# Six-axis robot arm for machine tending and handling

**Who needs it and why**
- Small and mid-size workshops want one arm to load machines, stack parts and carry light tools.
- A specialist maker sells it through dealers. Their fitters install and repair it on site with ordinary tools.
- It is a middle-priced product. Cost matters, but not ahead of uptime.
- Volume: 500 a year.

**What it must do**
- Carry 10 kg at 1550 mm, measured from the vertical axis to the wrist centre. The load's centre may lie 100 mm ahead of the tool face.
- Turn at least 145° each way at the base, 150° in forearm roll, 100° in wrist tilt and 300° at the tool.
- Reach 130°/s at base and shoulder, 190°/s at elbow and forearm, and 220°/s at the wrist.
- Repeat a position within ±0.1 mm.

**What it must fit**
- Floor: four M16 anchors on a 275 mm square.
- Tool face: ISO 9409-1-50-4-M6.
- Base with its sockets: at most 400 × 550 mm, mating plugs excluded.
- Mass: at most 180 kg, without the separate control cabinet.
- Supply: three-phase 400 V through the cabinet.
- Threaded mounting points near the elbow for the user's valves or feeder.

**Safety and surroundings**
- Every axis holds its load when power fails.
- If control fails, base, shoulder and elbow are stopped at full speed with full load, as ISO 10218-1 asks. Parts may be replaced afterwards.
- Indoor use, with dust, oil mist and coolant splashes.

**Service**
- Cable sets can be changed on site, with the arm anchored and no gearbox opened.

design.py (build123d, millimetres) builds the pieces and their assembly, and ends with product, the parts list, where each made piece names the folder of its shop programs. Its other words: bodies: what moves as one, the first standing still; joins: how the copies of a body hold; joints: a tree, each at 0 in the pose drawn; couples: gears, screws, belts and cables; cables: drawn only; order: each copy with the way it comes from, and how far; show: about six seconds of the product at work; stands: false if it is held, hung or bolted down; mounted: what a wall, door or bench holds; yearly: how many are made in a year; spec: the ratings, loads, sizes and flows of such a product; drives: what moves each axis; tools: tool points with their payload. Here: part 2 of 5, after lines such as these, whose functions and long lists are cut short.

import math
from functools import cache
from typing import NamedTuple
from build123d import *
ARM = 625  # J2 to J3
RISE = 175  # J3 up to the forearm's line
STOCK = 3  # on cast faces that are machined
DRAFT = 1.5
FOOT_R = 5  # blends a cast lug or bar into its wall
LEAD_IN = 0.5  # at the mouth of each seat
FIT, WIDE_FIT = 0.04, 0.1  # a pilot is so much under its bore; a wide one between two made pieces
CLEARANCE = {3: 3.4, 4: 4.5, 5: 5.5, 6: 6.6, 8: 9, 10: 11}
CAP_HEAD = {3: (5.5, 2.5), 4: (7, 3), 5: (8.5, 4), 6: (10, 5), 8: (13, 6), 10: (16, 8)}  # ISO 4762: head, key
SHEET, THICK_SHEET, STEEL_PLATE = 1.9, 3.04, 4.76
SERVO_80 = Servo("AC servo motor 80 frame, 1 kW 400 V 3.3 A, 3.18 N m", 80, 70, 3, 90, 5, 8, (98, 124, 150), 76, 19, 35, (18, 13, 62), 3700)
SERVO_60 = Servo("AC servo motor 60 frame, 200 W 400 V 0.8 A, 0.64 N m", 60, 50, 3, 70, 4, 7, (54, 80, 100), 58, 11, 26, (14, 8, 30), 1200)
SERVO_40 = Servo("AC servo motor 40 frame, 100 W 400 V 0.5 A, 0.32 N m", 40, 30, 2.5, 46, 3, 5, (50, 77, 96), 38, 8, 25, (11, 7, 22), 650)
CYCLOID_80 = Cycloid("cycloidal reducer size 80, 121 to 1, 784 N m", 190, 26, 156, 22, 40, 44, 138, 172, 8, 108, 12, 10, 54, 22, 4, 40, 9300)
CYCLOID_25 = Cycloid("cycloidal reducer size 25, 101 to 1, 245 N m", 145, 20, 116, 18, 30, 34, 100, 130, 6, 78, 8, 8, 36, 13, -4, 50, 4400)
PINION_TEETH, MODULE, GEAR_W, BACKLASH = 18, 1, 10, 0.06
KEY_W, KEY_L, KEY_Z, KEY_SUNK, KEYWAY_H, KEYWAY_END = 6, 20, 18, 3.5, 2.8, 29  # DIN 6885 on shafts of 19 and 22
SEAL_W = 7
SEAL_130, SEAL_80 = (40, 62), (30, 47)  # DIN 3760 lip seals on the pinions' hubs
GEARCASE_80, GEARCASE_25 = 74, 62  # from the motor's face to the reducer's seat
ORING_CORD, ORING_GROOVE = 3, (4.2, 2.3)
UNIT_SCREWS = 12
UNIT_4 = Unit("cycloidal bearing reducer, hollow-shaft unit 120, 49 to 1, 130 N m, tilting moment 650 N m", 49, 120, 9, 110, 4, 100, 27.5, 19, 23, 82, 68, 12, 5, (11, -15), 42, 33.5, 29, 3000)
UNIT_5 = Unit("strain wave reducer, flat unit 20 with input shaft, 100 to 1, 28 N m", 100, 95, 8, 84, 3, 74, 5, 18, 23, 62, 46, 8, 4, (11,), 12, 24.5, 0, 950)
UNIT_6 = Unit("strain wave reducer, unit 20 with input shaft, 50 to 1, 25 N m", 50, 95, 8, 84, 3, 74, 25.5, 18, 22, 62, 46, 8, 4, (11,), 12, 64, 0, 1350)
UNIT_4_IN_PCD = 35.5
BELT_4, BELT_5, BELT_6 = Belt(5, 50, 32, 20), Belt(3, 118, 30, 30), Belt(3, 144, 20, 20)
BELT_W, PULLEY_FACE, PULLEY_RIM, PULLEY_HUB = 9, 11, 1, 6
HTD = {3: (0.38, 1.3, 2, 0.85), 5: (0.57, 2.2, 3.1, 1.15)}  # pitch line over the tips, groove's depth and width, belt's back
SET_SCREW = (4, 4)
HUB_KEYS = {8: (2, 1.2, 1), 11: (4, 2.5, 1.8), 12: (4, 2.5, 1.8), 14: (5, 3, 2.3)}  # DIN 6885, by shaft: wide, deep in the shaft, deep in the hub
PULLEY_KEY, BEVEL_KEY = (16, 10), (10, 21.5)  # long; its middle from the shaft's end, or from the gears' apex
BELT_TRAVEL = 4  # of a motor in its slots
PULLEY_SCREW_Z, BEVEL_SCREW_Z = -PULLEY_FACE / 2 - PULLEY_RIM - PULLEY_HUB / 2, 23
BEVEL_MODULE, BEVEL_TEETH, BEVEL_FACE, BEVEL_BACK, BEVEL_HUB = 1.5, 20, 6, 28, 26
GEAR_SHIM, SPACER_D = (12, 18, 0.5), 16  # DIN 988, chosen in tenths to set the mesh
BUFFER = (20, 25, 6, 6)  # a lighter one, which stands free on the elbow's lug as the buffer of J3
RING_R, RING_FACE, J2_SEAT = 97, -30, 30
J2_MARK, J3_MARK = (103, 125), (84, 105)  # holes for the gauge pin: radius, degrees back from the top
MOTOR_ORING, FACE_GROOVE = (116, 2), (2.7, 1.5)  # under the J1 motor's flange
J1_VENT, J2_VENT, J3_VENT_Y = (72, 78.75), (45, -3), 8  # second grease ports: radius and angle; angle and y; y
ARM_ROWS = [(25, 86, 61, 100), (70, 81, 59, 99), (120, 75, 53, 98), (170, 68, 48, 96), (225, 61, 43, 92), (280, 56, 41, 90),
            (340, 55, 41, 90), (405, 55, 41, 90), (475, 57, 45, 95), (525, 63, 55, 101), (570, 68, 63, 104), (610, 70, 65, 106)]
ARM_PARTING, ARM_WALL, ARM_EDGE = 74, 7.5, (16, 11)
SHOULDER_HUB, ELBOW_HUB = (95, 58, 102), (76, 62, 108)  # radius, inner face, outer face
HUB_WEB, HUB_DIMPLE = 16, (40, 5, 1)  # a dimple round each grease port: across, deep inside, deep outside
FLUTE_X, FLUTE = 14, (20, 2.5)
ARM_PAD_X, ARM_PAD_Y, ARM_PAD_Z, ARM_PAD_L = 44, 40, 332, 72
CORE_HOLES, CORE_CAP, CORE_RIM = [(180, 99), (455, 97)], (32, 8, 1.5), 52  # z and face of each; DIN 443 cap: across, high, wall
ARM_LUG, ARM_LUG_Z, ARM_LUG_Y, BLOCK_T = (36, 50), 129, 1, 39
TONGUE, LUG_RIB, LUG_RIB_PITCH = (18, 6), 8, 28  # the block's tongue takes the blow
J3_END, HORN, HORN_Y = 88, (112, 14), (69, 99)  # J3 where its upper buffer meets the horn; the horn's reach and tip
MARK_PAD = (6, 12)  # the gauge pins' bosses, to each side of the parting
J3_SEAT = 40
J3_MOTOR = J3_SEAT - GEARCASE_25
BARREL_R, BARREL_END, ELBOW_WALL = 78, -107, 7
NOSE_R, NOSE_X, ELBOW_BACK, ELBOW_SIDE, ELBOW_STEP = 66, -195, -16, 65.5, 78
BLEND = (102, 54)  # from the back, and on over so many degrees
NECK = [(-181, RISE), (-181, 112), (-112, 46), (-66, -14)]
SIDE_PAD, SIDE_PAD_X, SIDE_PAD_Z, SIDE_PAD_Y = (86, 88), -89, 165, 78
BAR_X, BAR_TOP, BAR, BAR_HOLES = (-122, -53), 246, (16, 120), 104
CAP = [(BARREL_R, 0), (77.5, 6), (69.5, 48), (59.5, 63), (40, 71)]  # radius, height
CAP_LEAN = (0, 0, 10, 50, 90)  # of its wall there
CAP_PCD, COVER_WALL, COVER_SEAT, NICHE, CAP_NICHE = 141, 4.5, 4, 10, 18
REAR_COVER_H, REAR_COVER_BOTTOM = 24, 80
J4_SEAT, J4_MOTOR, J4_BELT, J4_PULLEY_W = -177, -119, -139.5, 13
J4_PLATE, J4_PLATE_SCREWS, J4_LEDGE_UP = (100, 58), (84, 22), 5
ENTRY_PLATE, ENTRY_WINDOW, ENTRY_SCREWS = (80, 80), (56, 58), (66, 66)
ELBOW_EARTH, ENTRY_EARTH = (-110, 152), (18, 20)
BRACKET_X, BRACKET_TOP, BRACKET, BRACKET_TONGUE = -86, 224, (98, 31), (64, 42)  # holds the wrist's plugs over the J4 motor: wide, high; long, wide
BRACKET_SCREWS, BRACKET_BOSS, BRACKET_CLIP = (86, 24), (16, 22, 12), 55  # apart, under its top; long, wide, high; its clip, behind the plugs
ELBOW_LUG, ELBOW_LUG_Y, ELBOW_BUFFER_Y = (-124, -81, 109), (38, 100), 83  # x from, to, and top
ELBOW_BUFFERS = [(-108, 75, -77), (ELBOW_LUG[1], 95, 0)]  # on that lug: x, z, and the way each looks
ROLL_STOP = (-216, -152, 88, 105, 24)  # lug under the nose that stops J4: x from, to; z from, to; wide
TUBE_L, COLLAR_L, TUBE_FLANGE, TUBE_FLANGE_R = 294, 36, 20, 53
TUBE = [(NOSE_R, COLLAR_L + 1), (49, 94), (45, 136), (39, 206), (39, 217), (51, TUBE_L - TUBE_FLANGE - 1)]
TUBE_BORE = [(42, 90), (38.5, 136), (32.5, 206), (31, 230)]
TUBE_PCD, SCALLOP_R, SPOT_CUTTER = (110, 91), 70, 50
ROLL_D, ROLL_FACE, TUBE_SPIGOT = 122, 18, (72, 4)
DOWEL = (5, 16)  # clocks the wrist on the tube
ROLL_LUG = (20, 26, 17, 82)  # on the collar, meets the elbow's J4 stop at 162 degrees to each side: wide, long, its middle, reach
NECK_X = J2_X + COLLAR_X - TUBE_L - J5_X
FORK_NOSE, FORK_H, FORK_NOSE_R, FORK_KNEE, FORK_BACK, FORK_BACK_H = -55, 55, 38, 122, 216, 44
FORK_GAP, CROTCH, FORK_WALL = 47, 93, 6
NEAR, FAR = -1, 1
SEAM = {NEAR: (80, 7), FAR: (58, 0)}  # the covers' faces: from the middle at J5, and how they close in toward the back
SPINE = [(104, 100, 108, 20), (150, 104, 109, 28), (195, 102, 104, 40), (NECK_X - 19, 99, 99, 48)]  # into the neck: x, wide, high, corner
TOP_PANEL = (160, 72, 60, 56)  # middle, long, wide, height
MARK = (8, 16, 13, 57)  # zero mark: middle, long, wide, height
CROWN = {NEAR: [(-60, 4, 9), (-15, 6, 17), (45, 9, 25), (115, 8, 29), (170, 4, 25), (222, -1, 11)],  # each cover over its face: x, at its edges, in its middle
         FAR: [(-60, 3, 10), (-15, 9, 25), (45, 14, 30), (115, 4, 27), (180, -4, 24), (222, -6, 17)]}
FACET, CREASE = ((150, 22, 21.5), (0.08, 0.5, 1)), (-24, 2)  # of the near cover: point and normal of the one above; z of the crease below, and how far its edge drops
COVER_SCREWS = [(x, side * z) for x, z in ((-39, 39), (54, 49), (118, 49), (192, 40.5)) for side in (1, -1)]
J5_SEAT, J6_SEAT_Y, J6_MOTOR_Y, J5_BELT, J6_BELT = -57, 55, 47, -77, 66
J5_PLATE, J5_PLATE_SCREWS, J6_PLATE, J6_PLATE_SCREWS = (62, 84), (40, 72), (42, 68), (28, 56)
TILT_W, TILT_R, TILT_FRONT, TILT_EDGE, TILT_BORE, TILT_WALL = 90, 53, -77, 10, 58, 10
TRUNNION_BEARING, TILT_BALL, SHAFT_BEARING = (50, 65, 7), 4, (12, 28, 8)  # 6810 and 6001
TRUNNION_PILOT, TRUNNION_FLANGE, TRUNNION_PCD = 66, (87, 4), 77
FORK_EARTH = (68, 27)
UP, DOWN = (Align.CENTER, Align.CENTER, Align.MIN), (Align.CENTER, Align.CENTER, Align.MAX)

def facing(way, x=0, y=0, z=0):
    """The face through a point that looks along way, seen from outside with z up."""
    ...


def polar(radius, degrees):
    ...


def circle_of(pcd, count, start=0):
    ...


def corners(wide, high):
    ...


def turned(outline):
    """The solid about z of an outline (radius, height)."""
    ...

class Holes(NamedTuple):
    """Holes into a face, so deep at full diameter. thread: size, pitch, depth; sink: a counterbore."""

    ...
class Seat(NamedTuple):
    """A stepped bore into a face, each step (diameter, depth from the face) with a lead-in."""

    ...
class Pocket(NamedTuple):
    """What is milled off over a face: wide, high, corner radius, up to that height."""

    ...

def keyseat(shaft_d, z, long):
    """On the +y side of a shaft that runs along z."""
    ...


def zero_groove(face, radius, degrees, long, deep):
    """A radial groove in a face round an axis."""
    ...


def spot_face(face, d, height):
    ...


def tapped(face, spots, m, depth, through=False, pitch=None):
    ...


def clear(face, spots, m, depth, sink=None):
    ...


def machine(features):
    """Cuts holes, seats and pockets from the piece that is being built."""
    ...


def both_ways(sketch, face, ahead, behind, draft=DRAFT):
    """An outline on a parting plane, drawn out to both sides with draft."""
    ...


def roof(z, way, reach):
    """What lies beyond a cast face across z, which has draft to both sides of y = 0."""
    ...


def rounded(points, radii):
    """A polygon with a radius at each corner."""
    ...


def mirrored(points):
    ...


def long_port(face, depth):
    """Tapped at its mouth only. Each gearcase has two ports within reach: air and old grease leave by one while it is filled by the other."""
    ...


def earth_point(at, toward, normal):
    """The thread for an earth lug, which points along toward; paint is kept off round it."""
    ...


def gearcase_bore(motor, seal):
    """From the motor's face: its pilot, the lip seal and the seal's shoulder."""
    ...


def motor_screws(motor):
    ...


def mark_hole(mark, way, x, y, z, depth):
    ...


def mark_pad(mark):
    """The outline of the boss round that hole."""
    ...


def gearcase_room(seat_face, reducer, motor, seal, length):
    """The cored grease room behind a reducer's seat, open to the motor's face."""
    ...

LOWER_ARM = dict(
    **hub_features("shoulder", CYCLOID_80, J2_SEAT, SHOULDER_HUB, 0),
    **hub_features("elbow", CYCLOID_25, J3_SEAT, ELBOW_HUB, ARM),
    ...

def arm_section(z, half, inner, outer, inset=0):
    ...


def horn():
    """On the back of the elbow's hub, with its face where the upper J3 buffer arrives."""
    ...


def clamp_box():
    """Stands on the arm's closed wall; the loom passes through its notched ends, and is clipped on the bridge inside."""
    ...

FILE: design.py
@cache
def arm_skin():
    with BuildPart() as skin:
        loft([arm_section(*row) for row in ARM_ROWS])
        for x in (-FLUTE_X, FLUTE_X):  # two flutes down the inner side
            rows = ARM_ROWS[2:-1]
            depths = [-1, *[FLUTE[1]] * (len(rows) - 2), -1]
            loft([Pos(x, inner - 6 + deep, z) * Face(Wire.make_ellipse(FLUTE[0] / 2 + 2, 6)) for (z, _, inner, _), deep in zip(rows, depths)], mode=Mode.SUBTRACT)
        for (radius, inner, outer), reducer, seat, z in ((SHOULDER_HUB, CYCLOID_80, J2_SEAT, 0), (ELBOW_HUB, CYCLOID_25, J3_SEAT, ARM)):
            out, well = seat + reducer.out_z, reducer.out_pcd / 2 + reducer.out_screw + 3
            with BuildSketch(Plane.XY.offset(z)) as hub:
                Polygon((0, inner - STOCK), (radius - 0.35, inner - STOCK), (radius, ARM_PARTING), (radius - 1, outer), (0, outer), align=None)
                fillet(hub.vertices().sort_by_distance((radius, outer, 0))[0], 7)
            revolve(axis=Axis((0, 0, z), (0, 1, 0)))
            with Locations(facing("+Y", y=out + HUB_WEB + STOCK, z=z)):  # well for the bolts' heads
                Cone(well, well + 2, 30, align=UP, mode=Mode.SUBTRACT)
            with Locations(facing("-Y", y=out - STOCK, z=z)):
                Cone(reducer.out_d / 2 - STOCK, reducer.out_d / 2 + 2, 30, align=UP, mode=Mode.SUBTRACT)
            with Locations(facing("-Y", y=out + HUB_DIMPLE[1], z=z), facing("+Y", y=out + HUB_WEB - HUB_DIMPLE[2], z=z)):
                Cone(HUB_DIMPLE[0] / 2 - 1, HUB_DIMPLE[0] / 2 + 1, 10, align=UP, mode=Mode.SUBTRACT)
        for mark, z in ((J2_MARK, 0), (J3_MARK, ARM)):
            add(both_ways(mark_pad(mark), facing("-Y", y=ARM_PARTING, z=z), *MARK_PAD))
        add(both_ways(horn(), facing("-Y", y=ARM_PARTING, z=ARM), ARM_PARTING - HORN_Y[0], HORN_Y[1] - ARM_PARTING))
        for z, y in CORE_HOLES:  # their rims
            with Locations(facing("+Y", y=y, z=z)):
                Cone(CORE_RIM / 2 + 5, CORE_RIM / 2, 10, align=DOWN)
        add(clamp_box())
        with BuildSketch(facing("-Y", y=ARM_PARTING - 8, z=ARM_PAD_Z)):  # pads on both edges
            with Locations((-ARM_PAD_X, 0), (ARM_PAD_X, 0)):
                RectangleRounded(21, ARM_PAD_L, 9)
        extrude(amount=ARM_PARTING - 8 - ARM_PAD_Y, taper=DRAFT)
        with BuildSketch(facing("-Y", y=57, z=ARM_LUG_Z)):  # lug for the J2 stop, on its foot
            with Locations((0, 2)):
                RectangleRounded(ARM_LUG[0] + 16, ARM_LUG[1] + 12, 9)
        extrude(amount=24, taper=4)
        with BuildSketch(facing("-Y", y=36, z=ARM_LUG_Z)):
            RectangleRounded(ARM_LUG[0] + 2, ARM_LUG[1] + 2, 4)
        extrude(amount=36 - ARM_LUG_Y + STOCK, taper=DRAFT)
    return skin.part


@cache
def arm_room():
    with BuildPart() as room:
        loft([arm_section(*row, inset=ARM_WALL) for row in ARM_ROWS[1:-1]])
        for z, radius in ((0, SHOULDER_HUB[0] + 4), (ARM, ELBOW_HUB[0] + 4)):
            with Locations(facing("+Y", z=z)):
                Cylinder(radius, 150, align=UP, mode=Mode.SUBTRACT)
        with Locations(*[(0, 0, ARM_LUG_Z + way * LUG_RIB_PITCH / 2) for way in (1, -1)]):  # ribs take the stop's blow to the side walls
            Box(2 * SHOULDER_HUB[0], 2 * (ARM_PARTING + 1), LUG_RIB, mode=Mode.SUBTRACT)
        for z, y in CORE_HOLES:  # the core hangs in two small round holes, so that the section stays closed
            with Locations(facing("+Y", y=y + 1, z=z)):
                Cylinder(CORE_RIM / 2, CORE_CAP[1] + ARM_WALL + 1, align=DOWN, mode=Mode.SUBTRACT)
                Cylinder(CORE_CAP[0] / 2 - STOCK, y + 1 - ARM_PARTING, align=DOWN)
    return room.part


def make_lower_arm():
    with BuildPart() as arm:
        add(arm_skin())
        add(arm_room(), mode=Mode.SUBTRACT)
        machine(LOWER_ARM.values())
    return arm.part


# ---- Elbow, from J3
J3_MOTOR_FACE, J3_SEAT_FACE, CAP_FACE = facing("-Y", y=J3_MOTOR), facing("+Y", y=J3_SEAT), facing("-Y", y=BARREL_END)
NOSE_FACE, BACK_FACE = facing("-X", x=NOSE_X, z=RISE), facing("+X", x=ELBOW_BACK, z=RISE)
J4_MOTOR_Z = RISE - BELT_4.centres
J4_PLATE_FACE = facing("+X", x=J4_MOTOR - STEEL_PLATE, z=J4_MOTOR_Z)
ENTRY_FACE = facing("+Y", SIDE_PAD_X, SIDE_PAD_Y, SIDE_PAD_Z)
CAP_SCREWS = circle_of(CAP_PCD, 3, 30)
REAR_SCREWS = [(0, 58), (-58, 4), (58, 4), (-58, -66), (58, -66)]


def lug_face(x, z, turn):
    """A side of the elbow's stop lug, where its buffer stands."""
    return Plane(Pos(x, ELBOW_LUG_Y[0], z) * Rot(0, -turn, 0) * Rot(0, 0, DRAFT) * facing("+X", y=ELBOW_BUFFER_Y - ELBOW_LUG_Y[0]).location)


ELBOW = dict(
    seat_face=spot_face(J3_SEAT_FACE, CYCLOID_25.od + 6, STOCK),
    case=Seat(J3_SEAT_FACE, [(CYCLOID_25.body, CYCLOID_25.sunk + 1)], 1),
    case_screws=tapped(J3_SEAT_FACE, circle_of(CYCLOID_25.pcd, 12, 15), CYCLOID_25.screw, 15),
    entry_face=Pocket(ENTRY_FACE, SIDE_PAD[0] + 12, SIDE_PAD[1] + 6, 0, STOCK),
    entry=tapped(ENTRY_FACE, corners(*ENTRY_SCREWS), 4, 9),
    cap_face=spot_face(CAP_FACE, 2 * BARREL_R + 6, STOCK),
    cap=tapped(CAP_FACE, CAP_SCREWS, 4, 10),
    motor_face=spot_face(J3_MOTOR_FACE, 114, STOCK),
    motor_pilot=Seat(J3_MOTOR_FACE, gearcase_bore(SERVO_80, SEAL_80)),
    motor=tapped(J3_MOTOR_FACE, motor_screws(SERVO_80), SERVO_80.screw, 14),
    nose_face=spot_face(NOSE_FACE, 2 * NOSE_R + 6, STOCK),
    unit=Seat(NOSE_FACE, [(UNIT_4.od + 2, J4_SEAT - NOSE_X), (UNIT_4.body, J4_SEAT - NOSE_X + UNIT_4.depth + 1)]),
    unit_screws=tapped(facing("-X", x=J4_SEAT, z=RISE), circle_of(UNIT_4.pcd, UNIT_SCREWS, 15), UNIT_4.screw, 13),
    back_face=Pocket(facing("+X", x=ELBOW_BACK, z=REAR_COVER_BOTTOM - 1 + 85), 2 * NOSE_R + 30, 170, 10, STOCK),
    cover=tapped(BACK_FACE, REAR_SCREWS, 4, 10),
    plate_face=Pocket(facing("+X", x=J4_PLATE_FACE.origin.X, z=J4_MOTOR_Z + J4_LEDGE_UP + 1), J4_PLATE[0] + 4, J4_PLATE[1] - 10, 10, STOCK),
    plate=tapped(J4_PLATE_FACE, [(u, v + J4_LEDGE_UP) for u, v in corners(*J4_PLATE_SCREWS)], 4, 10),
    bar_face=Pocket(facing("+Z", x=sum(BAR_X) / 2, z=BAR_TOP), BAR_X[1] - BAR_X[0] + 30, BAR[1] + 10, 0, 2 * STOCK),
    bars=tapped(facing("+Z", x=sum(BAR_X) / 2, z=BAR_TOP), corners(BAR_X[1] - BAR_X[0], BAR_HOLES), 6, 12),
    vent=long_port(facing("+X", x=BARREL_R + 1.5, y=J3_VENT_Y), 35),
    earth=earth_point((ELBOW_EARTH[0], ELBOW_WALL - ELBOW_SIDE, ELBOW_EARTH[1]), (1, 0, -0.5), (0, 1, 0)),
    bracket=tapped(facing("+X", x=BRACKET_X, z=BRACKET_TOP - BRACKET_SCREWS[1]), [(side * BRACKET_SCREWS[0] / 2, 0) for side in (1, -1)], 4, 10),
    **{f"buffer_{k}": tapped(lug_face(*at), [(0, 0)], BUFFER[2], BUFFER[3] + 2) for k, at in enumerate(ELBOW_BUFFERS)},
    j3_mark=mark_hole(J3_MARK, "+Y", 0, J3_SEAT - 2, 0, 14),
    j4_mark=zero_groove(NOSE_FACE, NOSE_R - 4, 180, 16, 3),
)


def elbow_neck(inset, back):
    """From the forearm's line down to the barrel; narrower on the arm's side, where the arm passes."""
    side = ELBOW_SIDE - inset
    points = [(NECK[0][0] + inset, RISE), (NECK[1][0] + inset, NECK[1][1] + 0.4 * inset), *[(x + 0.75 * inset, z + 0.7 * inset) for x, z in NECK[2:]], (back, NECK[-1][1] + 0.7 * inset), (back, RISE)]
    with BuildPart() as neck:
        add(both_ways(rounded(points, [0, 40 - inset, 120, 0, 0, 0]), facing("-Y"), side, side, 1))
        rim = [e for face in neck.faces().filter_by(Axis.Y) for e in face.edges()]
        fillet([e for e in rim if e.center().X < NECK[-1][0] and NECK[-1][1] + 15 < e.center().Z < RISE - 8], 22 - inset)
        with BuildSketch(Plane.YZ):
            Polygon((J3_SEAT - 1 - inset, ELBOW_STEP - 0.5 + inset), (90, ELBOW_STEP + 1 + inset), (90, -40), (J3_SEAT - 1 - inset, -40), align=None)
        extrude(amount=300, both=True, mode=Mode.SUBTRACT)
    return neck.part


@cache
def elbow_skin():
    back = ELBOW_BACK + STOCK + 1
    with BuildPart() as skin:
        with Locations(NOSE_FACE.offset(STOCK)):
            Cylinder(NOSE_R, ELBOW_BACK - NOSE_X + 2 * STOCK, align=DOWN)
        add(elbow_neck(0, back - 1))
        with BuildSketch(Plane.XY):  # barrel
            Polygon((0, BARREL_END - STOCK), (BARREL_R - 0.5, BARREL_END - STOCK), (BARREL_R + 1.5, 0), (BARREL_R - 3, J3_SEAT + STOCK), (0, J3_SEAT + STOCK), align=None)
        revolve(axis=Axis.Y)
        with BuildPart(mode=Mode.PRIVATE) as blend:  # of the barrel into the neck's side
            with BuildSketch(Plane.XY):
                with BuildLine():
                    Polyline((BARREL_R - 0.3, -ELBOW_SIDE - 9), (BARREL_R - 4, -ELBOW_SIDE - 9), (BARREL_R - 4, -ELBOW_SIDE + 7), (BARREL_R + 10.8, -ELBOW_SIDE + 7), (BARREL_R + 11, -ELBOW_SIDE + 1.6))
                    RadiusArc((BARREL_R + 11, -ELBOW_SIDE + 1.6), (BARREL_R - 0.3, -ELBOW_SIDE - 9), -12)
                make_face()
            revolve(axis=Axis((0, 0, 0), (0, 1, 0)), revolution_arc=-BLEND[1])
        add(blend.part.rotate(Axis.Y, -BLEND[0]))
        for x in BAR_X:  # bars that carry a feeder or valves
            with BuildSketch(Plane.XY.offset(RISE + 22)):
                with Locations((x, 0)):
                    Polygon(*mirrored([(BAR[0] / 2 + 0.8, 0), (BAR[0] / 2 - 0.4, BAR[1] / 2), (0.4 - BAR[0] / 2, BAR[1] / 2), (-BAR[0] / 2 - 0.8, 0)]), align=None)
                fillet([v for v in vertices() if abs(v.Y) > 1], BAR[0] / 2 - 1)
            extrude(amount=BAR_TOP + 2 * STOCK - RISE - 22, dir=(0, 0, 1))
            fillet(skin.edges(Select.NEW), FOOT_R)
        for way, side, stock in (("-Y", -1, 0), ("+Y", 1, STOCK)):
            with BuildPart(mode=Mode.PRIVATE) as pad:
                with BuildSketch(facing(way, SIDE_PAD_X, side * 30, SIDE_PAD_Z)):
                    RectangleRounded(SIDE_PAD[0] + 6, SIDE_PAD[1] + 6, 8)
                extrude(amount=SIDE_PAD_Y + stock - 30, taper=2)
                fillet(pad.faces().sort_by(Axis.Y)[0 if side < 0 else -1].edges(), 2.5)
            add(pad.part)
            fillet(skin.edges(Select.NEW), FOOT_R - 2)
        add(roof(BAR_TOP + STOCK + 1, 1, 80), mode=Mode.SUBTRACT)
        (front, rear, top), (x, z, turn) = ELBOW_LUG, ELBOW_BUFFERS[0]
        under = [(u, z + (u - x) * math.tan(math.radians(90 + turn))) for u in (front, rear)]
        extrude(facing("-Y", y=ELBOW_LUG_Y[0]).location * rounded([*under, (rear, top), (front, top)], [4] * 4), ELBOW_LUG_Y[1] - ELBOW_LUG_Y[0], dir=(0, 1, 0), taper=DRAFT)  # for the J3 buffers
        extrude(facing("-Y").location * mark_pad(J3_MARK), J3_SEAT - 2, dir=(0, 1, 0), taper=DRAFT)
        tip, root, low, high, wide = ROLL_STOP  # reaches forward under the forearm's collar
        step = NOSE_X - STOCK + 0.5
        add(both_ways(rounded([(tip, low), (root, low), (root, high + 10), (step, high + 10), (step, high), (tip, high)], [5, 0, 0, 0, 0, 2]), facing("-Y"), wide / 2, wide / 2))
    return skin.part


@cache
def elbow_room():
    back, inner, front = ELBOW_BACK + STOCK + 2, NOSE_R - ELBOW_WALL, J4_SEAT + 24
    with BuildPart() as room:
        add(elbow_neck(ELBOW_WALL, back))
        with Locations(facing("+X", x=front, z=RISE)):
            Cylinder(inner, back - front, align=UP)
        split(bisect_by=facing("+X", x=front), keep=Keep.TOP)
        with Locations(facing("+Y", y=J3_MOTOR - STOCK)):  # the J3 gearcase
            Cylinder(BARREL_R + 2, 100, align=UP, mode=Mode.SUBTRACT)
        with Locations((ELBOW_BACK - 8, 0, REAR_COVER_BOTTOM + 4)):  # sill of the rear opening
            Box(40, 2 * NOSE_R, 120, align=(Align.MIN, Align.CENTER, Align.MAX), mode=Mode.SUBTRACT)
        with Locations(*ELBOW["cover"].places(STOCK + 2)):
            Cylinder(6, 24, align=DOWN, mode=Mode.SUBTRACT)
        for side in (-1, 1):  # ledges for the J4 motor's plate
            with Locations((J4_MOTOR - STEEL_PLATE + STOCK, side * (J4_PLATE_SCREWS[0] / 2 + 12), J4_MOTOR_Z + J4_LEDGE_UP)):
                Box(40, 38, J4_PLATE_SCREWS[1] + 10, align=(Align.MAX, Align.CENTER, Align.CENTER), mode=Mode.SUBTRACT)
            with Locations((BRACKET_X, side * BRACKET[0] / 2, BRACKET_TOP - BRACKET_SCREWS[1])):  # and bosses for the plugs' bracket
                Box(*BRACKET_BOSS, align=(Align.MAX, Align.CENTER, Align.CENTER), mode=Mode.SUBTRACT)
        with BuildPart(mode=Mode.PRIVATE) as motor_room:
            with Locations(facing("-Y", y=J3_MOTOR - STOCK)):
                Cylinder(BARREL_R - ELBOW_WALL, J3_MOTOR - BARREL_END + 1, align=UP)
            with Locations(*ELBOW["cap"].places(STOCK + 1)):
                Cylinder(6.5, 28, align=DOWN, mode=Mode.SUBTRACT)
        add(motor_room.part)
        add(gearcase_room(J3_SEAT_FACE, CYCLOID_25, SERVO_80, SEAL_80, GEARCASE_25))
        add(NOSE_FACE.location * turned([(0, STOCK + 1), (UNIT_4.od / 2 - 2, STOCK + 1), (UNIT_4.od / 2 - 2, NOSE_X - J4_SEAT + STOCK), (UNIT_4.body / 2 - STOCK, NOSE_X - J4_SEAT + STOCK),
                                         (UNIT_4.body / 2 - STOCK, NOSE_X - front - 1), (0, NOSE_X - front - 1)]))
        with BuildSketch(ENTRY_FACE.offset(STOCK + 1)):
            RectangleRounded(*ENTRY_WINDOW, 10)
        extrude(amount=-36)
    return room.part


def make_elbow():
    with BuildPart() as elbow:
        add(elbow_skin())
        add(elbow_room(), mode=Mode.SUBTRACT)
        machine(ELBOW.values())
    return elbow.part


# ---- Covers: each lies on z = 0, and its screws sit in niches
def cover_features(screws):
    return dict(face=Pocket(facing("-Z"), 600, 300, 0, STOCK + 1),
                screws=clear(facing("+Z", z=COVER_SEAT + 1), screws, 4, COVER_SEAT + 1, sink=(8, 1)))


def cover_casting(outside, inside, screws, ways, height, niche=NICHE):
    """The skin with its niches, and the room inside it."""
    with BuildPart() as room:
        add(inside)
        with Locations(*[Location(spot, way) * Pos((niche - NICHE) / 2, 0, -STOCK) for spot, way in zip(screws, ways)]):
            Cone(niche / 2 + 3.5, niche / 2 + 4.5 + height / 25, height + STOCK, align=UP, mode=Mode.SUBTRACT)
    with BuildPart() as skin:
        add(outside)
        with BuildSketch(Plane.XY.offset(COVER_SEAT + 1)):  # each niche opens outward
            with Locations(*[Location(spot, way) * Pos((niche + NICHE) / 2, 0) for spot, way in zip(screws, ways)]):
                SlotCenterToCenter(2 * NICHE, niche)
        extrude(amount=height, taper=-DRAFT, mode=Mode.SUBTRACT)
    return skin.part, room.part


def make_cover(casting, features):
    skin, room = casting
    with BuildPart() as cover:
        add(skin)
        add(room, mode=Mode.SUBTRACT)
        machine(features.values())
    return cover.part


def cap_dome(inset):
    points = [(r - polar(inset, lean)[0], z - polar(inset, lean)[1]) for (r, z), lean in zip(CAP, CAP_LEAN)]
    with BuildPart() as dome:
        with BuildSketch(Plane.XZ):
            with BuildLine():
                Polyline(points[-1], (0, points[-1][1]), (0, -STOCK), (points[0][0] + 0.2, -STOCK), *points[1:3])
                ThreePointArc(*points[2:])
            make_face()
        revolve(axis=Axis.Z)
    return dome.part


ELBOW_CAP = cover_features(CAP_SCREWS)


@cache
def elbow_cap_casting():
    return cover_casting(cap_dome(0), cap_dome(COVER_WALL), CAP_SCREWS, [math.degrees(math.atan2(v, u)) for u, v in CAP_SCREWS], CAP[-1][1], CAP_NICHE)


def make_elbow_cap():
    return make_cover(elbow_cap_casting(), ELBOW_CAP)


def rear_outline(inset):
    side, low = NOSE_R - inset, REAR_COVER_BOTTOM - RISE + min(inset, 4)
    with BuildSketch() as outline:
        with BuildLine():
            Polyline((-side, 0), (-side, low), (side, low), (side, 0))
            ThreePointArc((side, 0), (0, side), (-side, 0))
        make_face()
        fillet(outline.vertices().group_by(Axis.Y)[0], 16 - inset)
    return outline.face()


def rear_shell(inset):
    with BuildPart() as shell:
        extrude(Pos(0, 0, -STOCK) * rear_outline(inset), REAR_COVER_H + STOCK - inset, dir=(0, 0, 1), taper=DRAFT)
        fillet(shell.edges().group_by(Axis.Z)[-1], 8 - inset)
    return shell.part


REAR_COVER = cover_features(REAR_SCREWS)


@cache
def rear_cover_casting():
    return cover_casting(rear_shell(0), rear_shell(COVER_WALL), REAR_SCREWS, [90, 180, 0, 180, 0], REAR_COVER_H)


def make_rear_cover():
    return make_cover(rear_cover_casting(), REAR_COVER)


# ---- Forearm tube, along z from its collar's rim
TUBE_SCREWS = [circle_of(pcd, 6, 30) for pcd in TUBE_PCD]
TUBE_SPOTS = [(TUBE_PCD[0] / 2 - 5.7, COLLAR_L, 1), (TUBE_PCD[1] / 2 - 5.7, TUBE_L - TUBE_FLANGE, -1)]  # floor of the scallops, screw seats, their way
FOREARM_TUBE = dict(
    rim=spot_face(facing("-Z"), 2 * NOSE_R + 6, STOCK),
    socket=Seat(facing("-Z"), [(ROLL_D, ROLL_FACE)]),
    collar=clear(facing("-Z", z=ROLL_FACE), TUBE_SCREWS[0], 6, COLLAR_L - ROLL_FACE + 1),
    end=spot_face(facing("+Z", z=TUBE_L + TUBE_SPIGOT[1]), 2 * TUBE_FLANGE_R + 6, STOCK),
    flange=clear(facing("+Z", z=TUBE_L), TUBE_SCREWS[1], 6, TUBE_FLANGE + 1),
    dowel=Holes(facing("+Z", z=TUBE_L), [(-TUBE_PCD[1] / 2, 0)], DOWEL[0] + 0.02, DOWEL[1] / 2 + 1, reamed=True),
    mark=zero_groove(facing("-Z"), NOSE_R - 3, 180, 14, 3),
)


@cache
def tube_skin():
    end = TUBE_L + TUBE_SPIGOT[1] + STOCK
    with BuildPart() as skin:
        with BuildSketch(Plane.XZ) as outline:
            Polygon((0, -STOCK), (NOSE_R, -STOCK), *TUBE, (TUBE_FLANGE_R, TUBE[-1][1]), (TUBE_FLANGE_R, TUBE_L + STOCK), (TUBE_SPIGOT[0] / 2 + STOCK, TUBE_L + STOCK),
                    (TUBE_SPIGOT[0] / 2 + STOCK, end), (0, end), align=None)
            for r, z in TUBE[1:5]:
                fillet(outline.vertices().sort_by_distance((r, z, 0))[0], 40)
        revolve(axis=Axis.Z)
        for floor, z, way in TUBE_SPOTS:  # scallops for the screws
            with BuildPart(mode=Mode.SUBTRACT):
                with Locations((0, 0, z)):
                    with PolarLocations(floor + SCALLOP_R, 6, 30):
                        Cylinder(SCALLOP_R, 63, align=UP if way > 0 else DOWN)
                add(roof(z + way * (STOCK + 0.3), way, 80), mode=Mode.INTERSECT)
        wide, long, middle, reach = ROLL_LUG
        with BuildSketch(facing("+Y", y=NOSE_R - 6, z=middle)):  # lug for the J4 stop
            RectangleRounded(wide, long, 4)
        extrude(amount=reach - NOSE_R + 6, taper=DRAFT)
    return skin.part


@cache
def tube_room():
    socket, end = ROLL_D / 2 - STOCK, TUBE_L + TUBE_SPIGOT[1] + STOCK + 1
    return turned([(0, -STOCK - 1), (socket, -STOCK - 1), (socket, ROLL_FACE - STOCK), (43, ROLL_FACE - STOCK), *TUBE_BORE, (TUBE_BORE[-1][0], end), (0, end)])

def make_forearm_tube():
    with BuildPart() as tube:
        add(tube_skin())
        add(tube_room(), mode=Mode.SUBTRACT)
        spigot, top = (TUBE_SPIGOT[0] - FIT) / 2, TUBE_L + TUBE_SPIGOT[1]
        with BuildSketch(Plane.XZ):
            Polygon((spigot, TUBE_L), (NOSE_R, TUBE_L), (NOSE_R, top + STOCK), (spigot - LEAD_IN, top + STOCK), (spigot - LEAD_IN, top), (spigot, top - LEAD_IN), align=None)
        revolve(axis=Axis.Z, mode=Mode.SUBTRACT)
        for floor, z, way in TUBE_SPOTS:  # spot faces
            with Locations((0, 0, z)):
                with PolarLocations(floor + 0.2 + SPOT_CUTTER / 2, 6, 30):
                    Cylinder(SPOT_CUTTER / 2, 4, align=UP if way > 0 else DOWN, mode=Mode.SUBTRACT)
        machine(FOREARM_TUBE.values())
    return tube.part


# ---- Wrist fork, from J5
def seam(side):
    """The face of a side cover; its x runs back along the forearm."""
    lean = math.radians(SEAM[side][1])
    return Plane((0, side * SEAM[side][0], 0), (math.cos(lean), -side * math.sin(lean), 0), (math.sin(lean), side * math.cos(lean), 0))


def fork_outline(inset=0):
    """The cheeks and their covers, from the side."""
    points = mirrored([(FORK_NOSE - 0.6 + inset, 0), (FORK_NOSE + 1.2 + inset, FORK_H - inset), (FORK_KNEE, FORK_H - inset), (FORK_BACK - 1 - inset, FORK_BACK_H - inset), (FORK_BACK + 0.6 - inset, 0)])
    radii = [0, FORK_NOSE_R - inset, 300, 18 - inset, 0]
    return rounded(points, radii + radii[3:0:-1])


def spine(inset=0):
    return loft([facing("+X", x=x).location * rounded(corners(wide - 2 * inset, high - 2 * inset), [corner - inset] * 4) for x, wide, high, corner in SPINE], mode=Mode.PRIVATE)


J5_MOTOR_X, J6_MOTOR_X = BELT_5.centres, BELT_6.centres
J5_FACE, J6_FACE, NECK_FACE = facing("-Y", y=J5_SEAT), facing("+Y", y=J6_SEAT_Y), facing("+X", x=NECK_X)
J5_PLATE_FACE, J6_PLATE_FACE = facing("-Y", J5_MOTOR_X, J5_SEAT), facing("+Y", J6_MOTOR_X, J6_MOTOR_Y)
NEAR_WALL, FAR_WALL = -J5_SEAT - FORK_GAP, J6_SEAT_Y - FORK_GAP
FORK = dict(
    **{f"{name}_face": Pocket(seam(side).shift_origin(seam(side).from_local_coords((80, 0, 0))), 284, 2 * FORK_H + 10, 0, STOCK + 1) for name, side in (("near", NEAR), ("far", FAR))},
    near_cover=tapped(seam(NEAR), COVER_SCREWS, 4, 9),
    far_cover=tapped(seam(FAR), COVER_SCREWS, 4, 12),
    wave_face=spot_face(J5_FACE, UNIT_5.od + 1, STOCK),
    wave=Seat(J5_FACE, [(UNIT_5.body, NEAR_WALL + 1)]),
    wave_screws=tapped(J5_FACE, circle_of(UNIT_5.pcd, UNIT_SCREWS, 15), UNIT_5.screw, NEAR_WALL + 1, through=True),
    j5_plate_face=Pocket(J5_PLATE_FACE, J5_PLATE[0] + 3 * BELT_TRAVEL, J5_PLATE[1] + 1, 5, STOCK),
    j5_plate=tapped(J5_PLATE_FACE, corners(*J5_PLATE_SCREWS), 4, 9, through=True),
    trunnion_face=spot_face(J6_FACE, TRUNNION_FLANGE[0] + 2, STOCK),
    trunnion=Seat(J6_FACE, [(TRUNNION_PILOT, FAR_WALL + 1)]),
    trunnion_screws=tapped(J6_FACE, circle_of(TRUNNION_PCD, 6, 30), 4, FAR_WALL + 1, through=True),
    j6_plate_face=Pocket(J6_PLATE_FACE, J6_PLATE[0] + BELT_TRAVEL + 2, J6_PLATE[1] + 1, 5, SEAM[FAR][0] - J6_MOTOR_Y),
    j6_plate=tapped(J6_PLATE_FACE, corners(*J6_PLATE_SCREWS), 4, 9, through=True),
    neck_face=spot_face(NECK_FACE, 2 * TUBE_FLANGE_R + 6, STOCK + 2),
    neck=Seat(NECK_FACE, [(TUBE_SPIGOT[0], TUBE_SPIGOT[1] + 1)]),
    neck_screws=tapped(NECK_FACE, TUBE_SCREWS[1], 6, 13),
    dowel=Holes(NECK_FACE, [(TUBE_PCD[1] / 2, 0)], DOWEL[0], DOWEL[1] / 2 + 0.5, reamed=True),
    mark=zero_groove(facing("+Z", x=MARK[0], z=MARK[3]), FORK_GAP + MARK[2] / 2, -90, MARK[2] + 10, 3),
    earth=earth_point((FORK_EARTH[0], J5_SEAT - STOCK + 0.5, FORK_EARTH[1]), (1, 0, 0), (0, -1, 0)),
)


@cache
def fork_skin():
    with BuildPart() as skin:
        extrude(Plane.XZ.location * fork_outline(), 100, both=True)
        plan = [(x, side * (SEAM[side][0] + STOCK + 0.5 - x * math.tan(math.radians(SEAM[side][1])))) for side in (NEAR, FAR) for x in (FORK_NOSE - 10, FORK_BACK + 10)[::side]]
        add(both_ways(rounded(plan, [0] * 4), facing("+Z"), FORK_H + 5, FORK_H + 5), mode=Mode.INTERSECT)
        for way in (1, -1):  # between the cheeks, widest at top and bottom
            stations = [(0, 0, 0), (FORK_H - 9, 0.9, 1), (FORK_H + 1, 1.1, 9)]
            loft([Pos(0, 0, way * z) * rounded(mirrored([(FORK_NOSE - 10, FORK_GAP + wider), (CROTCH + longer, FORK_GAP + wider)]), [0, 10, 10, 0]) for z, wider, longer in stations],
                 ruled=True, mode=Mode.SUBTRACT)
        add(spine())
        with Locations(NECK_FACE.offset(STOCK)):
            Cylinder(TUBE_FLANGE_R, 21 + STOCK, align=DOWN)
        x, long, wide, height = TOP_PANEL
        with BuildPart(mode=Mode.PRIVATE) as panel:
            with BuildSketch(facing("+Z", x=x, z=height - 12)):
                RectangleRounded(long + 12, wide + 12, 11)
            extrude(amount=12, taper=22)
            fillet(panel.edges().group_by(Axis.Z)[-1], 2)
        add(panel.part)
        x, long, wide, height = MARK
        with BuildSketch(facing("+Z", x, -FORK_GAP - 2 - wide / 2, FORK_H - 1)):
            RectangleRounded(long, wide, 2)
        extrude(amount=height - FORK_H + 1, taper=10)
    return skin.part


@cache
def fork_room():
    inside, front, step = Plane.XZ.location * fork_outline(FORK_WALL), CROTCH + FORK_WALL + 1, J6_MOTOR_X - J6_PLATE[0] / 2
    near, far, cast = J5_SEAT + 8, J6_MOTOR_Y - 8, STOCK - 0.5
    with BuildPart() as room:
        extrude(inside, 100, both=True)
        add(spine(FORK_WALL))
        walls = [[(FORK_NOSE, J5_SEAT - cast), (step + 3, J5_SEAT - cast), (step + 3, near), (front, near), (front, 101), (FORK_NOSE, 101)],
                 [(step + 2.5, far), (NECK_X, far), (NECK_X, J6_MOTOR_Y + cast), (step + 2.5, J6_MOTOR_Y + cast)]]
        for wall in walls:  # the cheeks and the crotch, which carry the J5 motor's plate too; the ledge for the J6 motor's
            extrude(Pos(0, 0, -60) * rounded(wall, [0] * len(wall)), 120, dir=(0, 0, 1), mode=Mode.SUBTRACT)
        with Locations(*[Location((CROTCH, 0, way * FORK_H), (0, 45, 0)) for way in (1, -1)]):
            Box(28, -2 * near, 28, mode=Mode.SUBTRACT)
        for side in (NEAR, FAR):
            with Locations(*[Location(seam(side)) * Pos(u, v, 12) for u, v in COVER_SCREWS]):
                Cylinder(5.5, 30 if side == FAR else 46, align=DOWN, mode=Mode.SUBTRACT)
        for face, motor in ((J5_PLATE_FACE, SERVO_60), (J6_PLATE_FACE, SERVO_40)):  # each motor goes in through a window, notched for its sockets
            with BuildSketch(face.offset(-12)):
                RectangleRounded(motor.frame + BELT_TRAVEL + 2, motor.frame + 3, 3)
                with Locations((0, motor.frame / 2)):
                    RectangleRounded(motor.socket[0] + BELT_TRAVEL + 2, 2 * motor.socket[1] + 3, 3)
            extrude(amount=18)
        with BuildSketch(J5_PLATE_FACE.offset(-12)):  # the J5 motor's window is open to the back, where the J6 motor's encoder ends
            Rectangle(J6_MOTOR_X - J5_MOTOR_X, SERVO_60.frame + 3, align=(Align.MIN, Align.CENTER))
        extrude(amount=18)
        with Locations(NECK_FACE.offset(STOCK + 1)):
            Cylinder(TUBE_BORE[-1][0], NECK_X - FORK_BACK + 14, align=DOWN)
    return room.part


def make_fork():
    with BuildPart() as fork:
        add(fork_skin())
        add(fork_room(), mode=Mode.SUBTRACT)
        machine(FORK.values())
    return fork.part


def wrist_shell(side, inset):
    """A side cover, outside or inside: crowned along and across; the near one has a facet above at the back, and a flat band below a crease."""
    with BuildPart() as shell:
        extrude(Pos(0, 0, -STOCK - bool(inset)) * fork_outline(inset - 0.2), 38, taper=4)
        sections, reach = [], FORK_H + 2
        for x, edge, top in CROWN[side]:
            edge, top = edge - 1.3 * inset, top - inset
            arc = Edge.make_three_point_arc((x, -reach, edge), (x, 0, top), (x, reach, edge))
            band = [(x, -reach, edge - CREASE[1])] * (side == NEAR)
            arc = arc.trim(0.5 + CREASE[0] / (2 * reach), 1) if band else arc
            sections.append(Face(Wire([arc, *Wire.make_polygon([arc @ 1, (x, reach, -20), (x, -reach, -20), *band, arc @ 0], close=False).edges()])))
        loft(sections, mode=Mode.INTERSECT)
        if side == NEAR:
            split(bisect_by=Plane(FACET[0], z_dir=FACET[1]).offset(-inset), keep=Keep.BOTTOM)
    return shell.part


WRIST_COVER = cover_features(COVER_SCREWS)


@cache
def wrist_cover_casting(side):
    return cover_casting(wrist_shell(side, 0), wrist_shell(side, COVER_WALL), COVER_SCREWS, [math.copysign(135 if u < 0 else 90, v) for u, v in COVER_SCREWS], 28)


def make_near_cover():
    return make_cover(wrist_cover_casting(NEAR), WRIST_COVER)


def make_far_cover():
    return make_cover(wrist_cover_casting(FAR), WRIST_COVER)


# ---- Bought drives
def servo_socket(motor, encoder=False):
    """Where a socket stands on its motor: foot, across, high."""
    across, high, behind = motor.socket
    if encoder:
        return Vector(motor.encoder_d / 2, 0, -sum(motor.ends[1:]) / 2), 0.85 * across, 0.65 * high + (motor.frame - motor.encoder_d) / 2 * (motor.frame < 100)
    return Vector(motor.frame / 2, 0, -behind), across, high


def servo_plug(motor, encoder):
    """The keyed socket with its plug in: round on the large motors, flat on the small ones."""
    foot, across, high = servo_socket(motor, encoder)
    with BuildPart(Plane(foot, (0, 0, 1), (1, 0, 0))) as plug:
        with Locations((0, 0, -3)):
            if motor.frame > 100:
                Box(across + 2, across + 2, 7, align=UP)
                Cylinder(across / 2, 3 + 0.5 * high, align=UP)
                Cylinder(0.4 * across, 3 + high, align=UP)
            else:
                Box(1.2 * across, across, 3 + high, align=UP)
    return plug.part


def servo_section(motor, corner):
    """The square frame, its corners fluted to let the screws by."""
    flute = CAP_HEAD[motor.screw][0] / 2 + 1
    with BuildSketch() as section:
        Rectangle(motor.frame, motor.frame)
        chamfer(section.vertices(), corner)
        with PolarLocations(motor.pcd / 2 + 2 * flute, 4, 45):
            SlotCenterToCenter(4 * flute, 2 * flute, mode=Mode.SUBTRACT)
    return section.face()


def make_servo_stator(motor):
    with BuildPart() as stator:
        with BuildSketch() as flange:
            Rectangle(motor.frame, motor.frame)
            chamfer(flange.vertices(), 0.07 * motor.frame)
            with Locations(motor_screws(motor)):
                Circle(CLEARANCE[motor.screw] / 2, mode=Mode.SUBTRACT)
        extrude(amount=-motor.flange)
        extrude(Pos(0, 0, -motor.ends[0]) * servo_section(motor, 0.17 * motor.frame), motor.ends[0] - motor.flange, dir=(0, 0, 1))
        with BuildSketch(Plane.XY.offset(-motor.flange)):  # grooves of the extruded frame
            for turn in (0, 90):
                with Locations(Rot(0, 0, turn)):
                    with GridLocations(motor.frame, 0.54 * motor.frame, 2, 2):
                        Rectangle(motor.frame / 40, motor.frame / 32)
        extrude(amount=motor.flange - motor.ends[0], mode=Mode.SUBTRACT)
        add(turned([(0, 0), (motor.pilot / 2 - FIT / 2, 0), (motor.pilot / 2 - FIT / 2, motor.pilot_h - 0.5), (motor.pilot / 2 - 0.5, motor.pilot_h), (0, motor.pilot_h)]))
        add(servo_plug(motor, False))
        Hole(motor.shaft_d / 2 + 0.05)
        with Locations((0, 0, -motor.flange - 3)):  # bore of the stator
            Cylinder(0.25 * motor.frame + 0.5, motor.ends[0], align=DOWN, mode=Mode.SUBTRACT)
    return stator.part


def make_servo_brake(motor):
    with BuildPart() as brake:
        extrude(Pos(0, 0, -motor.ends[1]) * servo_section(motor, 0.1 * motor.frame), motor.ends[1] - motor.ends[0], dir=(0, 0, 1))
        Hole(motor.shaft_d / 2 + 0.05)
        if motor.frame > 100:  # heads of the four tie screws
            with BuildSketch(facing("-Z", z=-motor.ends[1])):
                with PolarLocations(0.45 * motor.frame, 4, 45):
                    Circle(CAP_HEAD[5][0] / 2)
                    RegularPolygon(CAP_HEAD[5][1] / 2, 6, major_radius=False, mode=Mode.SUBTRACT)
            extrude(amount=5)
    return brake.part


def make_servo_encoder(motor):
    with BuildPart() as encoder:
        r = motor.encoder_d / 2
        with BuildSketch(Plane.XY.offset(-motor.ends[1])):
            Circle(r)
            if motor.frame > 100:  # a flat boss for the socket
                Polygon(*mirrored([(0, 0), polar(r, 50), (r + 2, motor.socket[0] / 2)]), align=None)
        extrude(amount=motor.ends[1] - motor.ends[2])
        fillet(encoder.edges().group_by(Axis.Z)[0], motor.frame / 50)
        if motor.frame > 100:
            with Locations((0, 0, -motor.ends[1])):
                Cone(r + 3, r + 7, 8, align=DOWN)
        add(servo_plug(motor, True))
        with Locations((0, 0, -motor.ends[1])):
            Cylinder(motor.shaft_d / 2 + 0.05, 11, align=DOWN, mode=Mode.SUBTRACT)
    return encoder.part


def motor_keyseat(motor):
    return keyseat(motor.shaft_d, motor.shaft_l - PULLEY_KEY[1], PULLEY_KEY[0])


def make_servo_rotor(motor):
    r, tip = motor.shaft_d / 2 - 0.005, motor.shaft_l
    with BuildPart() as rotor:
        add(turned([(0, tip), (r - 0.5, tip), (r, tip - 0.5), (r, -motor.flange - 3.2), (0.25 * motor.frame, -motor.flange - 3.2), (0.25 * motor.frame, 0.2 - motor.ends[0]),
                    (r, 0.2 - motor.ends[0]), (r, -motor.ends[1] - 10), (0, -motor.ends[1] - 10)]))
        if motor.shaft_d > 14:
            with BuildSketch(Plane.YZ.offset(motor.shaft_d / 2 - KEY_SUNK)):
                with Locations((0, KEY_Z)):
                    SlotOverall(KEY_L, KEY_W, rotation=90)
            extrude(amount=KEY_W, mode=Mode.SUBTRACT)
            with Locations((0, 0, tip)):
                Hole(2.5, 18)
        else:
            machine([motor_keyseat(motor)])
    return rotor.part


def make_key(wide=KEY_W, long=KEY_L):
    with BuildPart() as key:
        with BuildSketch():
            SlotOverall(long, wide)
        extrude(amount=wide)
    return key.part


def tooth_flank(teeth, module, steps=4):
    """One flank of an involute tooth, from root to tip: radius, and half the tooth's angle there."""
    pitch, pressure = module * teeth / 2, math.radians(20)
    base, root, tip = pitch * math.cos(pressure), pitch - 1.25 * module, pitch + module
    involute = lambda r: math.tan(math.acos(min(base / r, 1))) - math.acos(min(base / r, 1))
    start = max(base, root)
    radii = [root] * (root < base) + [start + (tip - start) * k / steps for k in range(steps + 1)]
    return [(r, (math.pi * module / 2 - BACKLASH) / (2 * pitch) + involute(pitch) - involute(r)) for r in radii]


def gear_outline(teeth, turn=0):
    flank, edges = tooth_flank(teeth, MODULE, 2), []
    at = lambda r, angle: Vector(r * math.cos(angle), r * math.sin(angle))
    for k in range(teeth):
        middle = math.radians(turn) + 2 * math.pi * k / teeth
        rising, falling = [at(r, middle - half) for r, half in flank], [at(r, middle + half) for r, half in flank[::-1]]
        next_root = at(flank[0][0], middle + 2 * math.pi / teeth - flank[0][1])
        edges += [Edge.make_line(*rising[:2])] * (len(flank) > 3) + [Edge.make_three_point_arc(*rising[-3:]), Edge.make_line(rising[-1], falling[0]), Edge.make_three_point_arc(*falling[:3])]
        edges += [Edge.make_line(*falling[-2:])] * (len(flank) > 3) + [Edge.make_line(falling[-1], next_root)]
    return Face(Wire(edges))


def crank_spots(reducer):
    return [(side * MODULE * (PINION_TEETH + reducer.crank_teeth) / 2, 0) for side in (1, -1)]


def case_holes(reducer):
    top = facing("+Z", z=reducer.flange)
    if reducer is CYCLOID_80:
        return Holes(top, circle_of(reducer.pcd, 16), reducer.screw, reducer.flange, through=True)
    return clear(top, circle_of(reducer.pcd, 12, 15), reducer.screw, reducer.flange, sink=(11, 6.5))


def output_holes(unit):
    return Holes(facing("+Z", z=unit.out_z), circle_of(unit.out_pcd, unit.out_n, 180 / unit.out_n), unit.out_screw, 2 * unit.out_screw, through=True)


def make_cycloid_case(reducer):
    body, bore, (wide, deep) = (reducer.body - FIT) / 2, reducer.out_d / 2 + 0.05, ORING_GROOVE
    gears, floor = MODULE * (PINION_TEETH / 2 + reducer.crank_teeth + 2), reducer.gear_z + GEAR_W + 0.7
    with BuildPart() as case:
        with BuildSketch(Plane.XZ):
            Polygon((bore, floor), (gears, floor), (gears, -reducer.sunk), (body - 1, -reducer.sunk), (body, 1 - reducer.sunk), (body, 0), (reducer.od / 2, 0), (reducer.od / 2, reducer.flange),
                    (body, reducer.flange), (body, reducer.case_end), (bore, reducer.case_end), align=None)
            with Locations((body, -reducer.sunk / 2)):  # O-ring's groove
                Rectangle(2 * deep, wide, mode=Mode.SUBTRACT)
            with Locations((bore, floor + 9.3)):  # between the two main bearings
                Rectangle(6, 10.2, mode=Mode.SUBTRACT)
        revolve(axis=Axis.Z)
        machine([case_holes(reducer)])
    return case.part


def make_cycloid_output(reducer):
    r, floor = (reducer.out_d - FIT) / 2, reducer.gear_z + GEAR_W + 1
    with BuildPart() as carrier:
        with BuildSketch(Plane.XZ):
            Polygon((r, floor), (r, reducer.out_z - 0.5), (r - 0.5, reducer.out_z), (12, reducer.out_z), (12, floor), align=None)
            with Locations((r, floor + 9)):
                Rectangle(5.8, 10)
        revolve(axis=Axis.Z)
        with Locations(*[(u, v, floor) for u, v in crank_spots(reducer)]):
            Cylinder(reducer.crank_d / 2 + 0.03, reducer.out_z - floor - 4, align=UP, mode=Mode.SUBTRACT)
        machine([output_holes(reducer)])
    return carrier.part


def make_cycloid_crank(reducer):
    """The first stage's planet gear, on its crankshaft."""
    with BuildPart() as crank:
        extrude(Pos(0, 0, reducer.gear_z) * gear_outline(reducer.crank_teeth, 180 / reducer.crank_teeth), GEAR_W, dir=(0, 0, 1))
        with Locations((0, 0, reducer.gear_z)):
            Cylinder(reducer.crank_d / 2, reducer.out_z - reducer.gear_z - 4.1, align=UP)
    return crank.part


def make_oring(reducer):
    with BuildPart() as ring:
        Torus(reducer.body / 2 - ORING_GROOVE[1] + ORING_CORD / 2 - 0.2, ORING_CORD / 2)
    return ring.part


def make_motor_oring():
    with BuildPart() as ring:
        Torus(sum(MOTOR_ORING) / 2, MOTOR_ORING[1] / 2)
    return ring.part


def make_lip_seal(size):
    r, h = size[0] / 2, (size[1] - size[0]) / 2
    ring = [(0.93, 0), (1, 0.1), (1, 0.9), (0.93, 1), (0.76, 1), (0.72, 0.95), (0.72, 0.28)]
    lip = [(0.3, 0.28), (0.25, 0.42), (0.3, 0.56), (0.3, 0.76), (0.36, 0.8), (0.36, 0.88), (0.3, 0.95), (0.23, 0.95), (0, 0.72), (0.205, 0.28), (0.22, 0)]
    with BuildPart() as seal:
        with BuildSketch(Plane.XZ):
            Polygon(*[(r + a * h, b * SEAL_W) for a, b in ring], *[(r + a * SEAL_W, b * SEAL_W) for a, b in lip], align=None)
        revolve(axis=Axis.Z)
    return seal.part


def unit_holes(unit):
    return clear(facing("+Z", z=unit.flange), circle_of(unit.pcd, UNIT_SCREWS, 15), unit.screw, unit.flange)


def unit_shaft(unit):
    return unit.bore + 6 if unit.bore else unit.in_d + 4


def unit_floor(unit):
    """Of the room in which the output turns."""
    return min(unit.races) - 9


def make_unit_housing(unit):
    body, floor = (unit.body - FIT) / 2, unit_floor(unit)
    with BuildPart() as housing:
        with BuildSketch(Plane.XZ):
            Polygon((unit_shaft(unit) / 2 + 0.05, -unit.depth), (body - 0.8, -unit.depth), (body, 0.8 - unit.depth), (body, 0), (unit.od / 2, 0), (unit.od / 2, unit.flange), (body, unit.flange),
                    (body, unit.case_end - 0.8), (body - 0.8, unit.case_end), (unit.out_d / 2 + 0.05, unit.case_end), (unit.out_d / 2 + 0.05, floor), (unit_shaft(unit) / 2 + 0.05, floor), align=None)
            with Locations([(unit.out_d / 2, z) for z in unit.races]):
                Rectangle(4.2, 4.2, rotation=45, mode=Mode.SUBTRACT)
        revolve(axis=Axis.Z)
        machine([unit_holes(unit)])
    return housing.part


def make_unit_output(unit):
    r, bore, end = (unit.out_d - FIT) / 2, unit_shaft(unit) / 2 + 0.05, unit_floor(unit) + 0.3
    with BuildPart() as output:
        with BuildSketch(Plane.XZ):
            inside = [(bore, unit.out_z), (bore, end)] if unit.bore else [(0, unit.out_z), (0, 12.2), (bore, 12.2), (bore, end)]
            Polygon((r, end), (r, unit.out_z - 0.5), (r - 0.5, unit.out_z), *inside, align=None)
            with Locations([(unit.out_d / 2, z) for z in unit.races]):
                Rectangle(4, 4, rotation=45)
        revolve(axis=Axis.Z)
        machine([output_holes(unit)])
    return output.part


UNIT_4_INPUT = Holes(facing("-Z", z=-UNIT_4.in_end), circle_of(UNIT_4_IN_PCD, 6), 3, 5.5, through=True)


def unit_keyseat(unit):
    return keyseat(unit.in_d, TILT_FRONT + BEVEL_KEY[1], BEVEL_KEY[0]) if unit is UNIT_6 else keyseat(unit.in_d, PULLEY_KEY[1] - unit.in_end, PULLEY_KEY[0])


def make_unit_input(unit):
    """The input shaft: hollow with a bolt face, or solid with a keyseat."""
    journal, end = unit_shaft(unit) / 2, unit.in_d / 2 - (FIT / 2 if unit.bore else 0.005)
    shoulder = -unit.depth - 0.4 if unit is not UNIT_6 else TILT_FRONT + BEVEL_BACK + GEAR_SHIM[2]
    with BuildPart() as shaft:
        add(turned([(unit.bore / 2, -unit.in_end), (end - 0.4, -unit.in_end), (end, 0.4 - unit.in_end), (end, shoulder), (journal, shoulder),
                    (journal, unit.out_z - 1 if unit.bore else 12), (unit.bore / 2, unit.out_z - 1 if unit.bore else 12)]))
        machine([UNIT_4_INPUT if unit.bore else unit_keyseat(unit)])
    return shaft.part


def pulley_grooves(pitch, teeth):
    """The tooth spaces of an HTD pulley, as slots that run in from its rim."""
    over, deep, wide, _ = HTD[pitch]
    with BuildSketch() as grooves:
        with PolarLocations(teeth * pitch / (2 * math.pi) - over - deep + wide, teeth):
            SlotOverall(2 * wide, wide)
    return grooves.sketch


def pulley_screw(bore):
    """A set screw's place in a hub, a quarter turn from the key; it only keeps the hub from sliding."""
    return Pos(bore / 2 + SET_SCREW[1], 0, 0) * Rot(0, 90, 0)


def keyway(bore):
    """Through a hub, on its +y side."""
    wide, _, deep = HUB_KEYS[bore]
    return Solid.make_box(wide, bore / 2 + deep, 100, Plane((-wide / 2, 0, -50)))


def make_pulley(pitch, teeth, bore, driven=False):
    """With its teeth about z = 0 and its hub below. A driven one has no flange on the hub's side, so that the belt slides on there."""
    tips, half = teeth * pitch / (2 * math.pi) - HTD[pitch][0], PULLEY_FACE / 2
    with BuildPart() as pulley:
        with BuildSketch():
            Circle(tips)
            add(pulley_grooves(pitch, teeth), mode=Mode.SUBTRACT)
        extrude(amount=half, both=True)
        with Locations((0, 0, half), *[(0, 0, -half - PULLEY_RIM)] * (not driven)):
            Cylinder(tips + 2, PULLEY_RIM, align=UP)
        with Locations((0, 0, -half)):
            Cylinder(bore / 2 + SET_SCREW[1], PULLEY_RIM + PULLEY_HUB, align=DOWN)
        Hole(bore / 2)
        add(keyway(bore), mode=Mode.SUBTRACT)
        with Locations(Location((0, 0, PULLEY_SCREW_Z), (0, 90, 0))):
            Cylinder(SET_SCREW[0] / 2, tips, align=UP, mode=Mode.SUBTRACT)
    return pulley.part


def belt_place(belt, along):
    """On the pitch line, so far from the driven pulley's far side, with y pointing outward."""
    big, small, span = belt.radius(belt.driven), belt.radius(belt.driver), belt.centres
    lean, half = math.asin((big - small) / span), belt.pitch * belt.teeth / 2
    s, wrap = min(along, 2 * half - along), big * (math.pi / 2 + lean)
    run = min(max(s - wrap, 0), span * math.cos(lean))
    if s - wrap > run:
        angle = (half - s) / small
        x, y = span + small * math.cos(angle), small * math.sin(angle)
    else:
        angle = math.pi - min(s, wrap) / big
        x, y = big * math.cos(angle) + run * math.cos(lean), big * math.sin(angle) - run * math.sin(lean)
    way = 1 if along <= half else -1
    return Location((x, way * y), way * math.degrees(angle) - 90)


def make_belt(belt):
    """Round the driven pulley at the origin and the motor's on +x. Its round teeth are drawn with straight flanks."""
    over, deep, wide, back = HTD[belt.pitch]
    big, small, span = belt.radius(belt.driven), belt.radius(belt.driver), belt.centres
    lean = math.degrees(math.asin((big - small) / span))
    (x1, y1), (x2, y2) = polar(big + back, 90 - lean), polar(small + back, 90 - lean)
    tooth = [(-0.42 * wide, -over), (-0.22 * wide, 0.2 - over - deep), (0.22 * wide, 0.2 - over - deep), (0.42 * wide, -over)]
    with BuildPart() as loop:
        with BuildSketch():
            with BuildLine():
                ThreePointArc((x1, y1), (-big - back, 0), (x1, -y1))
                Line((x1, -y1), (span + x2, -y2))
                ThreePointArc((span + x2, -y2), (span + small + back, 0), (span + x2, y2))
                Line((span + x2, y2), (x1, y1))
            make_face()
            add(Face(Wire.make_polygon([(belt_place(belt, k * belt.pitch) * Pos(*corner)).position for k in range(belt.teeth) for corner in tooth][::-1])), mode=Mode.SUBTRACT)
        extrude(amount=BELT_W / 2, both=True)
    return loop.part


def make_bevel_gear():
    """A stock mitre gear. Its cone's apex is the origin, its back lies on z = BEVEL_BACK."""
    pitch = BEVEL_MODULE * BEVEL_TEETH / 2
    cone = pitch * math.sqrt(2)
    flank, small = tooth_flank(BEVEL_TEETH * math.sqrt(2), BEVEL_MODULE, 3), 1 - BEVEL_FACE / cone
    on_back_cone = lambda r, angle: Vector(r / math.sqrt(2) * math.cos(angle * math.sqrt(2)), r / math.sqrt(2) * math.sin(angle * math.sqrt(2)), 2 * pitch - r / math.sqrt(2))
    flank = [(flank[0][0] - 0.3, flank[0][1]), *flank]
    rim = [on_back_cone(r, -half) for r, half in flank] + [on_back_cone(r, half) for r, half in flank[::-1]]
    flat = [p * (cone / (p.X + p.Z) * math.sqrt(2)) for p in rim]
    tooth = Solid.make_loft([Wire.make_polygon([p * scale for p in flat]) for scale in (small, 1)], ruled=True)
    root = on_back_cone(flank[1][0], 0)
    with BuildPart() as gear:
        add(turned([(0, root.Z * small + 0.6), (root.X * small - 0.6, root.Z * small + 0.6), (root.X * small - 0.1, root.Z * small - 0.1), (root.X + 0.1, root.Z + 0.1),
                    (BEVEL_HUB / 2, root.Z + 1), (BEVEL_HUB / 2, BEVEL_BACK), (0, BEVEL_BACK)]))
        add([tooth.rotate(Axis.Z, k * 360 / BEVEL_TEETH) for k in range(BEVEL_TEETH)])
        Hole(SHAFT_BEARING[0] / 2)
        add(keyway(SHAFT_BEARING[0]), mode=Mode.SUBTRACT)
        with Locations(Location((0, 0, BEVEL_SCREW_Z), (0, 90, 0))):
            Cylinder(SET_SCREW[0] / 2, BEVEL_HUB, align=UP, mode=Mode.SUBTRACT)
    return gear.part


# ---- Standard parts
def make_bearing_ring(size, outer, balls=0):
    """A row of balls is drawn as a bead on the inner ring."""
    bore, od, wide = size
    part = bore + 0.32 * (od - bore)
    inside, outside = (part + 0.1, od) if outer else (bore, part)
    with BuildPart() as ring:
        with BuildSketch(Plane.XZ) as section:
            with Locations(((inside + outside) / 4, wide / 2)):
                Rectangle((outside - inside) / 2, wide)
            chamfer(section.vertices().group_by(Axis.X)[-1 if outer else 0], 0.3)
            if balls:
                with Locations((part / 2, wide / 2)):
                    Circle(balls / 2 + 0.05 * outer, mode=Mode.SUBTRACT if outer else Mode.ADD)
        revolve(axis=Axis.Z)
    return ring.part


@cache
def make_cap_screw(m, length):
    head, key = CAP_HEAD[m]
    with BuildPart() as screw:
        add(turned([(0, -length), (0.4 * m, -length), (m / 2, 0.1 * m - length), (m / 2, 0), (head / 2, 0), (head / 2, 0.9 * m), (head / 2 - 0.1 * m, m), (0, m)]))
        with BuildSketch(Plane.XY.offset(m)):
            RegularPolygon(key / 2, 6, major_radius=False)
        extrude(amount=-0.55 * m, mode=Mode.SUBTRACT)
    return screw.part


def make_set_screw():
    m, length = SET_SCREW
    with BuildPart() as screw:
        add(turned([(0, -length), (0.39 * m, -length), (m / 2, 0.12 * m - length), (m / 2, 0), (0, 0)]))
        with BuildSketch():
            RegularPolygon(m / 4, 6, major_radius=False)
        extrude(amount=-m / 2, mode=Mode.SUBTRACT)
    return screw.part


def make_dowel():
    with BuildPart() as pin:
        Cylinder(DOWEL[0] / 2, DOWEL[1], align=UP)
        chamfer(pin.edges().filter_by(GeomType.CIRCLE), DOWEL[0] / 10)
    return pin.part


def make_grease_plug():
    with BuildPart() as plug:
        add(turned([(0, -8), (4.3, -8), (5, -7.3), (5, -0.5), (4.5, 0), (0, 0)]))
        with BuildSketch():
            RegularPolygon(2.5, 6, major_radius=False)
        extrude(amount=-4, mode=Mode.SUBTRACT)
    return plug.part
